People who fit refrigeration, fuel and brake lines have to open the end of a soft tube into a 45 degree flare, so that a nut can clamp it to its fitting. They already grip the tube in a split flaring bar. They need the other half of the tool: a hand-operated flaring yoke that goes onto the bar over the chosen tube and presses the flare.

The bar's clamp closes off both its ends, so the yoke has to go on from above. It should go on and come off in seconds, by hand, with no loose parts to lose. It must press the flare without scoring it, and the force must hold when the user lets go. It lives in vans and workshops, among damp, oil and dirt.

It is sold in low-priced kits, so cost matters a great deal. The maker is a hand-tool works with its own forge. It cannot cut steel once that is hardened, only grind outside surfaces, and assembly is bench work with simple presses.

| Item | Target or limit |
|---|---|
| Yearly volume | 50,000 |
| Flare | SAE J533, 90 ± 1 degrees included, up to 19.5 mm across |
| Tube | Soft copper, aluminium or brass, 3/16 to 5/8 inch outside, wall 0.7 to 0.9 mm |
| Flaring bar | 31.75 mm wide, 10 to 16 mm thick; tube stands up to 3 mm proud |
| Force on the tube | At least 5 kN from 100 N in each hand |
| Rough use | 150 N on one end of the handle, in any position, with no lasting bend |
| Mass | At most 400 g |
| Space in the kit case | 140 x 95 x 25 mm |

# The design

The force runs in a closed loop: hand, screw, tube, bar, and back through the yoke. The brief asks for 5 kN, but I also have to cover the user who puts 150 N on one end of the handle. That case turns out to set the strength.

**Getting hold of the bar**

The yoke must come down from above and then hook underneath. A hinged leg with a pin would do it, but adds a joint that carries half the thrust, and another piece to a cheap tool. A yoke with straight hooks has to slide on from the bar's end, which is closed. So I let the yoke drop over the bar and twist to lock.

The legs stand 37 mm apart, which passes the 31.75 mm bar. Each has a pocket cut into it at 45 degrees, the two turned half a turn from each other about the screw. A clockwise twist brings the bar's sides against the pockets' back walls, 31.8 mm apart, with a ledge under the bar on each side. Tightening a right-hand screw drags the yoke clockwise too, so it keeps itself locked.

The pockets are 18 mm high, for a 16 mm bar and 2 mm to spare. Collars above them reach in to a 29 mm gap and land on the bar's top edges, so the ledges are below the bar before the twist.

The price is 5.25 mm of sideways play while the yoke goes on. With the pockets placed as they are, a 33 mm gap would bring their walls to 29 mm apart, and the bar would stop short of 45 degrees.

**Screw and handle**

I choose M12 x 1.5. At a thread friction of 0.15 it needs about 1.2 N m per kN, and the pivot under it about 0.2. Two hands pushing 100 N at 50 mm give 10 N m, so 10 / 1.4 = 7 kN. With a dry thread at 0.2 it still gives about 5.8 kN, where an M16 x 1.5 would fall to 4.6. The lead angle is 2.5 degrees against a friction angle near 10, so the load stays on when the hand lets go.

A 50 mm wing on the screw would give only 5 N m and 3.5 kN. I use a cross rod, 7 mm by 122 mm, that slides in the head so the user can reach past obstacles. Slid right over, its end is 97 mm from the screw's axis. There 150 N bends it with 150 x 91 mm = 13.7 N m at the edge of the hole, or 406 MPa. Cold-drawn C45 yields at 565 MPa; a 6 mm rod would see 645.

That same push makes 14.6 N m, and so about 10 kN. I size the yoke for this.

**The yoke at 10 kN**

Each ledge carries 5 kN on about 70 mm², or 71 MPa. It is 6.5 mm thick, and bending at its root is about 110 MPa. Beside the boss the crown sees 5000 N x 12.5 mm = 62 N m on a section modulus near 350 mm³, about 180 MPa. The ledges also sit some 4 mm off the middle plane, so the 11 mm thick arms bend sideways; with the direct pull that makes about 170 MPa. Forged C45, quenched and tempered to 30 HRC, yields near 650 MPa. That is ample margin for the crown, including for the notch at the 1.5 mm blend into the boss and for a greased thread at 0.1, which would give 13.5 kN. The ledges' roots are milled to a sharp corner; that notch must still be worked out, and the corner given a radius, sunk clear of the bar's edge, if it falls short.

Carrying the legs' 15.5 x 17 mm section right round would add about 100 g and break the mass limit. I waist the arms and run a 4 mm rib round the outside, which roughly doubles an arm's stiffness in the yoke's plane.

Cutting the yoke from plate would start with some 770 g of steel for a piece of about 200 g. At 50,000 a year, forging dies pay. The parting line runs through the middle plane but steps 4 mm at each leg, to the pocket's lower edge, so each die forms one pocket with no undercut. Sides have 4 degrees of draft. The ledges are then milled flat, because a drafted ledge would meet the bar along one edge. Tips and boss ends are machined, and the thread is tapped before the quench. Satin chrome follows, with the thread masked.

**Pressing without scraping**

The cone must stand still on the tube while the screw turns. A 3/16 inch flare, with a mean radius near 2.1 mm, holds it with about 0.12 x 7000 x 2.1 / sin 45° = 2.5 N m. A flat 8 mm screw end would drag with 0.12 x 7000 x 2.7 = 2.3 N m, which is too close. One greased 8 mm ball between screw and cone should drag 1.0 to 1.6 N m, an estimate to be tested.

The cone is 20 mm across with a 1 mm point, so it covers every tube listed. It is turned from 16MnCr5, case hardened, ground outside and chromed. Its socket is simply drilled, and the drill's 118 degree point is the ball's seat.

On the way back something must pull the cone out of the flare. A cross pin would need a hole through the hardened cone's side. I use a bought round-wire snap ring, DIN 7993 A10, in a neck on the screw's 10 mm journal. A 0.3 mm chamfer in the cone's groove wedges the ring inward under pull, so it locks harder the harder it is pulled. End play is 0.43 mm.

The screw is 42CrMo4, cold headed with the ball's cup formed in its end. The thread is rolled, the journal and neck turned, the head cross drilled; then it is quenched, tempered and blackened. The journal passes the thread's 10.4 mm minor diameter, so the screw can go in from above.

The screw has a stop at each end. Wound back, the cone's flat back meets the spot-faced boss; wound in, the head meets the boss's top. That gives 28.8 mm of travel with about 14 mm of thread engaged at the least.

**Putting it together**

The screw is run through the yoke first, as both head and cone are wider than the thread. Ball, grease and ring go into the cone, which is pushed onto the journal until the ring snaps in. The nickel-plated rod goes through the head, and only then are ears pinched up near its ends, 8.4 mm across against a 7.3 mm hole. Bought dipped vinyl caps go over them.

**Against the brief**

- Volume: dies, heading and bought parts suit 50,000 a year. Cost is not costed, and must be before the dies are cut.
- Flare: met on size, with a 90 degree face and a 20 mm base for 19.5 mm flares. The angle is to be gauged after grinding, and on pressed flares.
- Bar: met. With a 16 mm bar the point clears a tube 3 mm proud by 2 mm as the yoke goes on. With a 10 mm bar the cone has over 6 mm of travel left at the largest flare.
- On and off by hand: met, with a drop and a 45 degree twist, though not yet timed. Nothing comes loose if the snap ring holds, which is open.
- Force: met by calculation, 7 kN against 5, or 5.8 kN with a dry thread. It holds when the hand lets go, by the lead angle.
- No scoring: to be tested. It rests on the estimate of the pivot's drag.
- Rough use: met by calculation in the rod, 406 MPa against 565, and in the yoke's crown, about 180 MPa against 650. Not shown for the ledges' corners. To be tested for the snap ring, which may see 7 kN if the same push winds the screw against its return stop.
- Mass: met, about 330 g against 400 as an estimate; to be weighed.
- Kit case: met, about 126 x 82 x 21 mm in 140 x 95 x 25, with the screw in and the rod centred.
- Damp, oil and dirt: to be tested. The pinched ears break the plating, and only the caps cover them, so they need wax underneath. Oil can harden the vinyl, and grit can reach the thread.

Some weak spots remain. The collars overlap the bar by only 1.4 mm a side, on rounded edges, so they set the height only roughly; if the yoke tips on trial bars, they must reach further in. The cone cannot be taken off for service. Wound hard against the return stop with 10 N m, the snap ring may carry close to 5 kN. This stays open: the pressure on the neck's edge must be worked out and proved on samples, with a thicker ring in a deeper neck if it fails. Every tool is to be wound against that stop at assembly. The forging billet also holds about 45% more steel than the forging, because the bent bar stays thick past the pockets.

design.py (build123d, millimetres) builds the pieces and their assembly, and ends with product, the parts list, where each made piece names the folder of its shop programs. Its other words: bodies: what moves as one, the first standing still; joins: how the copies of a body hold; joints: a tree, each at 0 in the pose drawn; holds_by: the pair that keeps a setting, or hand, or load; lifted: off the floor for this move; flexible: thin and springy; stops: copies that meet at the end of a range; order: each copy with the way it comes from, and how far; show: about six seconds of the product at work; stands: false if it is held, hung or bolted down; set: formed after fitting; yearly: how many are made in a year; spec: the ratings, loads, sizes and flows of such a product.

FILE: design.py
"""Slip-on flaring yoke for 45 degree flares on 3/16 to 5/8 inch tube."""
from math import degrees, radians, sin, sqrt, tan

from build123d import *


# Yoke: Y runs up the screw from the leg tips, Z = 0 is the middle plane; widths hold at the parting
DRAFT = 4  # the legs' sides keep their draft and parting ridge
EDGE_R, BLEND_R, BREAK_R, STOCK = 1.5, 1.5, 1, 1
LEG_IN, LEG_OUT, LEG_LEN, LEG_T = 18.5, 34, 31.5, 17
COLLAR_IN, LEDGE_H, POCKET_H = 14.5, 6.5, 18
POCKET_ANGLE, PARTING_STEP = 45, 4  # twisted home, the pockets' walls lie against a flaring bar 1 1/4 inch wide
LEDGE_STOCK, LEDGE_CUT = 1.8, 5  # the ledges are milled flat and square to the screw, right into the corner
WINDOW_W, WINDOW_TOP, WINDOW_R = 30, 50, 2.5
ARM_T, ARM_R, SHOULDER_R, WAIST_R = 11, 2, 14, 25
ARM_FOOT, ARM_WAIST, ARM_SHOULDER, ARM_ROOT = (26.5, 30), (24.5, 41), (24.5, 57), (8, 65)
RIB_T, RIB_CORNER, RIB_R, RIB_EDGE_R = 4, (29, 67), 19, 1
BOSS_D, BOSS_BOTTOM, BOSS_TOP, BOSS_STOCK = 21, 49.5, 68.5, 1.5
THREAD_D, PITCH, COUNTERSINK_D = 12, 1.5, 13.5  # ISO M12 x 1.5, right hand
SPOT_FACE_D = 21  # a flat stop for the cone's back
RELIEF_D, RELIEF_H = 12.2, 3  # counterbore for the run-out of the screw's thread

# Cone: Z runs up from the apex; its face is the 90 degree seat of SAE J533 flares
CONE_D, CONE_ANGLE, CONE_LEN, POINT_D, CONE_CHAMFER = 20, 90, 20.5, 1, 0.5
SOCKET_D, SEAT_Z, SEAT_ANGLE = 10.2, 6.5, 118  # the ball lies still in the drill's point
GROOVE_D, GROOVE_W = 11.8, 1  # the ring spreads into it as the journal passes
LOCK_CHAMFER = 0.3  # on the groove's upper edge: a pull on the cone wedges the ring shut in the neck
GROOVE_DROP = 0.3  # below the middle of the neck, for 0.4 of end play

# Swivel: the screw pivots on one greased ball, and a snap ring keeps the cone on it
BALL_D, CUP_R, CUP_D = 8, 4.1, 5  # the screw's cup is nearly the ball's own shape
RING_WIRE, RING_GAP, RING_Z = 0.8, 2, 3.5  # DIN 7993 A10

# Feed screw: Z runs up from its lower end
SCREW_LEN, HEAD_D, HEAD_H, HEAD_R, HEAD_FILLET = 67, 14.5, 13, 0.3, 0.5
CROSS_HOLE_D, CROSS_SINK_D = 7.3, 10
BLANK_D, LEAD_IN, RUN_OUT = 10.9, 1, 2.5  # the thread is rolled on a blank of its 6g pitch diameter
JOURNAL_D, JOURNAL_LEN, NOSE_D, NOSE_LEN = 10, 7, 8, 1.8  # the tapered nose spreads the ring
# The neck is 0.1 deeper than DIN 7993's, so that its square shoulder reaches past the wire's middle
NECK_D, NECK_W, NECK_R = 9, 1.4, 0.1  # wider than the ring, which takes no thrust

# Handle: Z runs along the rod, and along each cap from its mouth
ROD_D, ROD_LEN, ROD_CHAMFER = 7, 122, 1
EAR_FROM_END, EAR_SPAN, EAR_D, EAR_T, DENT_DEPTH = 8, 8.4, 4, 1.6, 0.7  # wider than the cross hole
CAP_BORE, CAP_DEPTH, CAP_WALL, CAP_END, CAP_R = 6.5, 18.5, 0.9, 1.2, 2.5  # the bore is 0.5 tight on the rod
CAP_BULGE_LEN = 13  # the bulge over the ears is round
PIP_D, PIP_H, PIP_BLEND = 4, 0.6, 1

APEX_Y, HANDLE_TURN, HANDLE_SHIFT = 7, 3, 4

CONE_SLOPE = 1 / tan(radians(CONE_ANGLE / 2))
SEAT_SLOPE = 1 / tan(radians(SEAT_ANGLE / 2))
CUP_Z = CUP_R - sqrt(CUP_R ** 2 - CUP_D ** 2 / 4)
HEAD_Z = SCREW_LEN - HEAD_H
ROD_Z = SCREW_LEN - HEAD_H / 2
THREAD_TO = HEAD_Z - RUN_OUT
BALL_Z = SEAT_Z + BALL_D / 2 / sin(radians(SEAT_ANGLE / 2))
SCREW_Z = BALL_Z + BALL_D / 2 - CUP_Z  # the screw's end in the cone, bearing on the ball
GROOVE_Z = SCREW_Z + RING_Z - GROOVE_DROP
CAP_Z = ROD_LEN / 2 - CAP_DEPTH
WALL = Plane(Location((LEG_IN, 0, -PARTING_STEP), (0, -POCKET_ANGLE, 0)))  # the back of the right pocket
BOTH_LEGS = Rot(0, 0, 0), Rot(0, 180, 0)


def sharp_edges(part):
    """Edges at which two faces meet at a real angle, so no parting lines or blends."""
    sides = {}
    for face in part.faces():
        for edge in face.edges():
            sides.setdefault(edge, []).append(face.normal_at(edge @ 0.5))
    return ShapeList(edge for edge, n in sides.items() if len(n) == 2 and n[0].get_angle(n[1]) > 20)


def make_leg():
    """Right leg as forged: a block with a collar and a slanted pocket, parted at the pocket's lower edge."""
    parting = Plane.XY.offset(-PARTING_STEP)
    collar, ledge = LEDGE_H + POCKET_H, LEDGE_H + LEDGE_STOCK
    with BuildPart() as leg:
        with BuildSketch(parting) as outline:
            Polygon((LEG_IN, -STOCK), (LEG_OUT, -STOCK), (LEG_OUT, LEG_LEN), (COLLAR_IN, LEG_LEN), (COLLAR_IN, collar), (LEG_IN, collar), align=None)
        extrude(outline.sketch, LEG_T / 2 + PARTING_STEP, taper=DRAFT)
        extrude(outline.sketch, PARTING_STEP - LEG_T / 2, taper=DRAFT)
        with BuildPart(mode=Mode.SUBTRACT):
            with BuildSketch(parting), Locations((0, ledge)):
                Rectangle(LEG_OUT, collar - ledge, align=Align.MIN)
            extrude(amount=LEG_T, taper=-DRAFT)
            split(bisect_by=WALL)
        fillet(sharp_edges(leg.part).filter_by(lambda edge: abs(edge.center().Z + PARTING_STEP) > 0.01), EDGE_R)
    return leg.part


def make_arm():
    """Upper half of the right arm with its rib; its ends lie inside the boss and the collar."""
    root, foot = ARM_ROOT[0], ARM_FOOT[1]

    def exposed(shape):
        return shape.center().X > root + 0.1 and shape.center().Y > foot + 0.1

    def corners(z):
        return sharp_edges(arm.part).filter_by_position(Axis.Z, z - 0.01, z + 0.01).filter_by(exposed)

    with BuildPart() as arm:
        with BuildSketch() as web:
            Polygon((root, foot), ARM_FOOT, ARM_WAIST, ARM_SHOULDER, ARM_ROOT, align=None)
            fillet(web.vertices().sort_by_distance(ARM_WAIST)[0], WAIST_R)
            fillet(web.vertices().sort_by_distance(ARM_SHOULDER)[0], SHOULDER_R)
        extrude(amount=ARM_T / 2)
        with BuildSketch() as rib:
            Polygon((root, foot), (RIB_CORNER[0], foot), RIB_CORNER, (root, RIB_CORNER[1]), align=None)
            fillet(rib.vertices().sort_by_distance(RIB_CORNER)[0], RIB_R)
        extrude(amount=RIB_T / 2)
        with BuildSketch():
            RectangleRounded(WINDOW_W, 2 * WINDOW_TOP, WINDOW_R)
        extrude(amount=ARM_T, mode=Mode.SUBTRACT)
        draft(arm.faces().filter_by(lambda face: abs(face.normal_at().Z) < 0.01).filter_by(exposed), Plane.XY, DRAFT)
        fillet(corners(ARM_T / 2), ARM_R)
        fillet(corners(RIB_T / 2).sort_by(Axis.X)[-1], RIB_EDGE_R)
        fillet(corners(RIB_T / 2), BLEND_R)
    return arm.part


def make_forging():
    """The yoke as forged: the boss is solid, and there is stock on its ends, the ledges and the legs' tips."""
    with BuildPart() as forging:
        # Boss, drafted at both ends
        with Locations(Location((0, BOSS_BOTTOM - 2 * STOCK, 0), (-90, 0, 90))):
            Cylinder(BOSS_D / 2, BOSS_TOP, align=(Align.CENTER, Align.CENTER, Align.MIN))
        split(bisect_by=Plane(Location((0, BOSS_BOTTOM - STOCK, 0), (-90 - DRAFT, 0, 0))))
        split(bisect_by=Plane(Location((0, BOSS_TOP + BOSS_STOCK, 0), (90 + DRAFT, 0, 0))))
        fillet(sharp_edges(forging.part), EDGE_R)
        # One quarter of the arch, blended into the boss and mirrored
        add(make_arm())
        split(bisect_by=Plane.XY)
        fillet(forging.edges().filter_by(Axis.Y).sort_by_distance((ARM_ROOT[0], ARM_SHOULDER[1], ARM_T / 2))[0], BLEND_R)
        split(bisect_by=Plane.YZ)
        mirror(about=Plane.XY)
        mirror(about=Plane.YZ)
        with Locations(*BOTH_LEGS):
            add(make_leg())  # the arms meet the collars without a blend
    return forging.part


def make_yoke():
    """The forging with its tips and ledges milled, and its boss faced at both ends, countersunk and tapped."""
    top, underside = Plane.ZX.offset(BOSS_TOP), Plane.XZ.offset(-BOSS_BOTTOM)
    with BuildPart() as yoke:
        add(make_forging())
        split(bisect_by=Plane.ZX)
        split(bisect_by=top, keep=Keep.BOTTOM)
        with Locations(*BOTH_LEGS), Locations(WALL * Pos(0, LEDGE_H)):
            Box(4 * LEG_T, LEDGE_CUT, LEG_T, align=(Align.CENTER, Align.MIN, Align.MIN), mode=Mode.SUBTRACT)
        with Locations(top):
            CounterBoreHole(THREAD_D / 2, RELIEF_D / 2, RELIEF_H)
        with Locations(underside):
            Cylinder(SPOT_FACE_D / 2, 2 * STOCK, align=(Align.CENTER, Align.CENTER, Align.MIN), mode=Mode.SUBTRACT)
            CounterSinkHole(THREAD_D / 2, COUNTERSINK_D / 2, counter_sink_angle=90)
        # Tumbling rounds the rims of the milled faces
        for y in (0, BOSS_BOTTOM):
            fillet([edge for face in yoke.faces().filter_by_position(Axis.Y, y - 0.01, y + 0.01) for edge in face.outer_wire().edges()], BREAK_R)
    return yoke.part


def make_screw():
    """From the lower end up: ball cup, nose, journal with the ring's neck, thread, run-out and cross-drilled head."""
    with BuildPart() as screw:
        with BuildSketch(Plane.XZ) as section:
            Polygon((0, 0), (NOSE_D / 2, 0), (JOURNAL_D / 2, NOSE_LEN), (JOURNAL_D / 2, JOURNAL_LEN), (THREAD_D / 2, JOURNAL_LEN + LEAD_IN),
                    (THREAD_D / 2, THREAD_TO), (BLANK_D / 2, THREAD_TO), (BLANK_D / 2, HEAD_Z),
                    (HEAD_D / 2, HEAD_Z), (HEAD_D / 2, SCREW_LEN), (0, SCREW_LEN), align=None)
            fillet(section.vertices().sort_by_distance((BLANK_D / 2, HEAD_Z))[0], HEAD_FILLET)
            fillet(section.vertices().group_by(Axis.X)[-1], HEAD_R)
            with Locations((0, CUP_Z - CUP_R)):
                Circle(CUP_R, mode=Mode.SUBTRACT)
            with Locations((NECK_D / 2, RING_Z)):
                RectangleRounded(NECK_D, NECK_W, NECK_R, align=(Align.MIN, Align.CENTER), mode=Mode.SUBTRACT)
        revolve(axis=Axis.Z)
        with Locations(*[Plane.YZ.rotated((0, 0, turn)) * Pos(0, ROD_Z, HEAD_D / 2) for turn in (0, 180)]):
            CounterSinkHole(CROSS_HOLE_D / 2, CROSS_SINK_D / 2, counter_sink_angle=90)
    return screw.part


def make_cone():
    """Its flat back meets the boss and ends the return stroke."""
    socket_r, point_z = SOCKET_D / 2, POINT_D / 2 * CONE_SLOPE
    with BuildPart() as cone:
        with BuildSketch(Plane.XZ) as section:
            Polygon((0, point_z), (POINT_D / 2, point_z), (CONE_D / 2, CONE_D / 2 * CONE_SLOPE), (CONE_D / 2, CONE_LEN),
                    (socket_r, CONE_LEN), (socket_r, SEAT_Z + socket_r * SEAT_SLOPE), (0, SEAT_Z), align=None)
            chamfer(section.vertices().group_by(Axis.Y)[-1], CONE_CHAMFER)
            with Locations((0, GROOVE_Z)):
                Rectangle(GROOVE_D, GROOVE_W, mode=Mode.SUBTRACT)
            chamfer(section.vertices().sort_by_distance((socket_r, GROOVE_Z + GROOVE_W / 2))[0], LOCK_CHAMFER)
        revolve(axis=Axis.Z)
    return cone.part


def make_ring():
    """Round spring wire, as it sits in the screw's neck."""
    r = (NECK_D + RING_WIRE) / 2
    with BuildPart() as ring:
        with BuildSketch(Plane.XZ), Locations((r, 0)):
            Circle(RING_WIRE / 2)
        revolve(axis=Axis.Z, revolution_arc=360 - degrees(RING_GAP / r))
    return ring.part


def make_ball():
    with BuildPart() as ball:
        Sphere(BALL_D / 2)
    return ball.part


def make_rod(pinched=True):
    """Two ears are pinched up near each end once the rod is through the head."""
    ear_pitch = ROD_LEN - 2 * EAR_FROM_END
    with BuildPart() as rod:
        Cylinder(ROD_D / 2, ROD_LEN)
        chamfer(rod.edges().filter_by(GeomType.CIRCLE), ROD_CHAMFER)
        if pinched:
            with BuildSketch(Plane.YZ), GridLocations(ROD_D - 2 * DENT_DEPTH + EAR_D, ear_pitch, 2, 2):
                Circle(EAR_D / 2)
            extrude(amount=ROD_D, both=True, mode=Mode.SUBTRACT)
            with BuildSketch(Plane.YZ), GridLocations(EAR_SPAN - EAR_D, ear_pitch, 2, 2):
                Circle(EAR_D / 2)
            extrude(amount=EAR_T / 2, both=True)
    return rod.part


def make_cap_form(wall, length, end_r):
    """A closed sleeve that swells over the rod's ears; without a wall it is the cap's hollow."""
    r, crest = CAP_BORE / 2 + wall, CAP_DEPTH - EAR_FROM_END
    start, end = (r, crest - CAP_BULGE_LEN / 2), (r, crest + CAP_BULGE_LEN / 2)
    with BuildPart() as form:
        with BuildSketch(Plane.XZ):
            with BuildLine():
                Spline(start, (EAR_SPAN / 2 + wall, crest), end, tangents=((0, 1), (0, 1)))
                Polyline(end, (r, length), (0, length), (0, 0), (r, 0), start)
            make_face()
        revolve(axis=Axis.Z)
        fillet(form.edges().filter_by(GeomType.CIRCLE).sort_by(Axis.Z)[-1], end_r)
    return form.part


def make_cap():
    """A stock dipped vinyl cap with the drip on its tip, as it is stretched over the ears."""
    length = CAP_DEPTH + CAP_END
    with BuildPart() as cap:
        add(make_cap_form(CAP_WALL, length, CAP_R))
        with Locations((0, 0, length + PIP_H - PIP_D / 2)):
            Sphere(PIP_D / 2)
        fillet(sharp_edges(cap.part).sort_by(Axis.Z)[-1], PIP_BLEND)
        add(make_cap_form(0, CAP_DEPTH, ROD_CHAMFER), mode=Mode.SUBTRACT)
    return cap.part


AXIS_Z = BOSS_D / 2
SCREW_Y = APEX_Y + SCREW_Z
ROD_Y = SCREW_Y + ROD_Z

if __name__ == "__main__":
    at_cone = Pos(0, APEX_Y, AXIS_Z) * Rot(-90, 0, 0)
    at_screw = at_cone * Pos(0, 0, SCREW_Z) * Rot(0, 0, -HANDLE_TURN)
    at_rod = at_screw * Pos(HANDLE_SHIFT, 0, ROD_Z) * Rot(0, 90, 0)
    cap = make_cap()
    assembly = Compound(children=[
        Location((0, 0, AXIS_Z)) * make_yoke(),  # Yoke-1
        at_screw * make_screw(),  # Feed screw-1
        at_cone * make_cone(),  # Cone-1
        at_cone * Pos(0, 0, BALL_Z) * make_ball(),  # Ball-1
        at_cone * Pos(0, 0, SCREW_Z + RING_Z) * make_ring(),  # Snap ring-1
        at_rod * make_rod(),  # Handle rod-1
        *[at_rod * Rot(flip, 0, 0) * Pos(0, 0, CAP_Z) * cap for flip in (0, 180)],  # End cap
    ])

TORQUE, THRUST, HAND, STROKE = 10, 7000, 150, 15  # N m, the N that it gives, N on one end of the rod, mm in use
DEG_PER_MM = 360 / PITCH
BACK, HOME = BOSS_BOTTOM - APEX_Y - CONE_LEN, SCREW_Y + HEAD_Z - BOSS_TOP
FEED = [-BACK * DEG_PER_MM, HOME * DEG_PER_MM]
CAP_STOP = (HEAD_D - CROSS_SINK_D + CAP_BORE) / 2 + CAP_WALL  # a cap's mouth lands in the countersink
SLIDE = [CAP_STOP - CAP_Z - HANDLE_SHIFT, CAP_Z - CAP_STOP - HANDLE_SHIFT]
UP, DOWN = [0, 1, 0], [0, -1, 0]
RIGHT = Vector(1, 0, 0).rotate(Axis.Y, -HANDLE_TURN)

product = {
    "name": "Slip-on flaring yoke, 45 degrees",
    "yearly": 50000,
    "pieces": {
        "Yoke": {"folder": "yoke", "material": "steel C45", "finish": "satin chrome",
                 "threads": [{"male": False, "d": THREAD_D, "pitch": PITCH, "from": [0, BOSS_BOTTOM, 0], "to": [0, BOSS_TOP - RELIEF_H, 0]}]},
        "Feed screw": {"folder": "feed_screw", "material": "alloy steel 42CrMo4", "finish": "blackened steel",
                       "threads": [{"male": True, "d": THREAD_D, "pitch": PITCH, "from": [0, 0, JOURNAL_LEN], "to": [0, 0, THREAD_TO]}]},
        "Cone": {"folder": "cone", "material": "case-hardening steel 16MnCr5", "finish": "chrome"},
        "Ball": {"bought": f"BALL {BALL_D}"},
        "Snap ring": {"bought": f"round wire snap ring DIN 7993 A{JOURNAL_D}", "material": "spring steel", "finish": "blackened steel", "flexible": True},
        "Handle rod": {"folder": "handle_rod", "material": "steel C45", "finish": "nickel", "set": True},
        "End cap": {"bought": f"dipped vinyl round end cap {CAP_BORE} x 20", "material": "TPE", "finish": "black plastic"},
    },
    "bodies": {"yoke": ["Yoke-1"], "screw": ["Feed screw-1", "Snap ring-1"], "cone": ["Cone-1", "Ball-1"],
               "handle": ["Handle rod-1", "End cap-1", "End cap-2"]},
    # The caps also catch behind the ears
    "joins": [["End cap-1", "Handle rod-1", "press"], ["End cap-2", "Handle rod-1", "press"], ["Snap ring-1", "Feed screw-1", "snap"]],
    "joints": [
        {"name": "feed", "type": "screw", "on": "yoke", "moves": "screw", "at": [0, BOSS_TOP, AXIS_Z], "axis": DOWN, "pitch": PITCH, "range": FEED,
         "lifted": True},
        {"name": "swivel", "type": "hinge", "on": "screw", "moves": "cone", "at": [0, SCREW_Y, AXIS_Z], "axis": DOWN},
        {"name": "rod", "type": "turn-slide", "on": "screw", "moves": "handle", "at": [0, ROD_Y, AXIS_Z], "axis": RIGHT, "range": SLIDE, "holds_by": "hand"},
    ],
    "stops": [
        {"joint": "feed", "at": FEED[0], "between": ["Cone-1", "Yoke-1"]},
        {"joint": "feed", "at": FEED[1], "between": ["Feed screw-1", "Yoke-1"]},
        {"joint": "rod.slide", "at": SLIDE[0], "between": ["End cap-1", "Feed screw-1"]},
        {"joint": "rod.slide", "at": SLIDE[1], "between": ["End cap-2", "Feed screw-1"]},
    ],
    "order": [
        {"put": ["Yoke-1"]},
        {"put": ["Feed screw-1"], "from": UP, "travel": SCREW_LEN},  # it is screwed in
        {"group": "swivel", "steps": [{"put": ["Cone-1"]}, {"put": ["Ball-1"], "from": UP, "travel": 20},
                                      {"put": ["Snap ring-1"], "from": UP, "travel": 10}]},
        {"put": ["@swivel"], "from": DOWN, "travel": 35},  # pushed on until the ring snaps into the neck
        {"put": ["Handle rod-1"], "from": RIGHT, "travel": 80},  # then the ears are pinched
        {"put": ["End cap-1"], "from": RIGHT, "travel": 25},
        {"put": ["End cap-2"], "from": -RIGHT, "travel": 25},
    ],
    "show": [
        {"move": {"feed": -3600, "swivel": 3600}, "seconds": 2.5},
        {"move": {"rod.slide": 28}, "seconds": 0.5},
        {"move": {"feed": 0, "swivel": 0}, "seconds": 3},
        {"move": {"rod.slide": 0}, "seconds": 0.5},
    ],
    "stands": False,  # held in the hand, then hooked on the flaring bar
    "spec": {
        "work": [{"drive": "feed", "by": "hand", "out": "feed", "travel": STROKE * DEG_PER_MM, "newtons": THRUST}],
        # The ledges' loads come from the flaring bar, which is no part of this product
        "loads": [{"joint": "feed", "newton_metres": TORQUE},
                  {"on": "Handle rod-1", "newtons": HAND, "way": [0, 0, -1], "at": Vector(0, ROD_Y, AXIS_Z) + RIGHT * ROD_LEN / 2},
                  {"on": "Cone-1", "newtons": THRUST, "way": UP, "at": [0, APEX_Y + CONE_D / 2, AXIS_Z]},
                  *[{"on": "Yoke-1", "newtons": THRUST / 2, "way": DOWN, "at": [side * (LEG_IN + 4.5), LEDGE_H, AXIS_Z + side * LEG_T / 4]}
                    for side in (1, -1)]],
    },
}
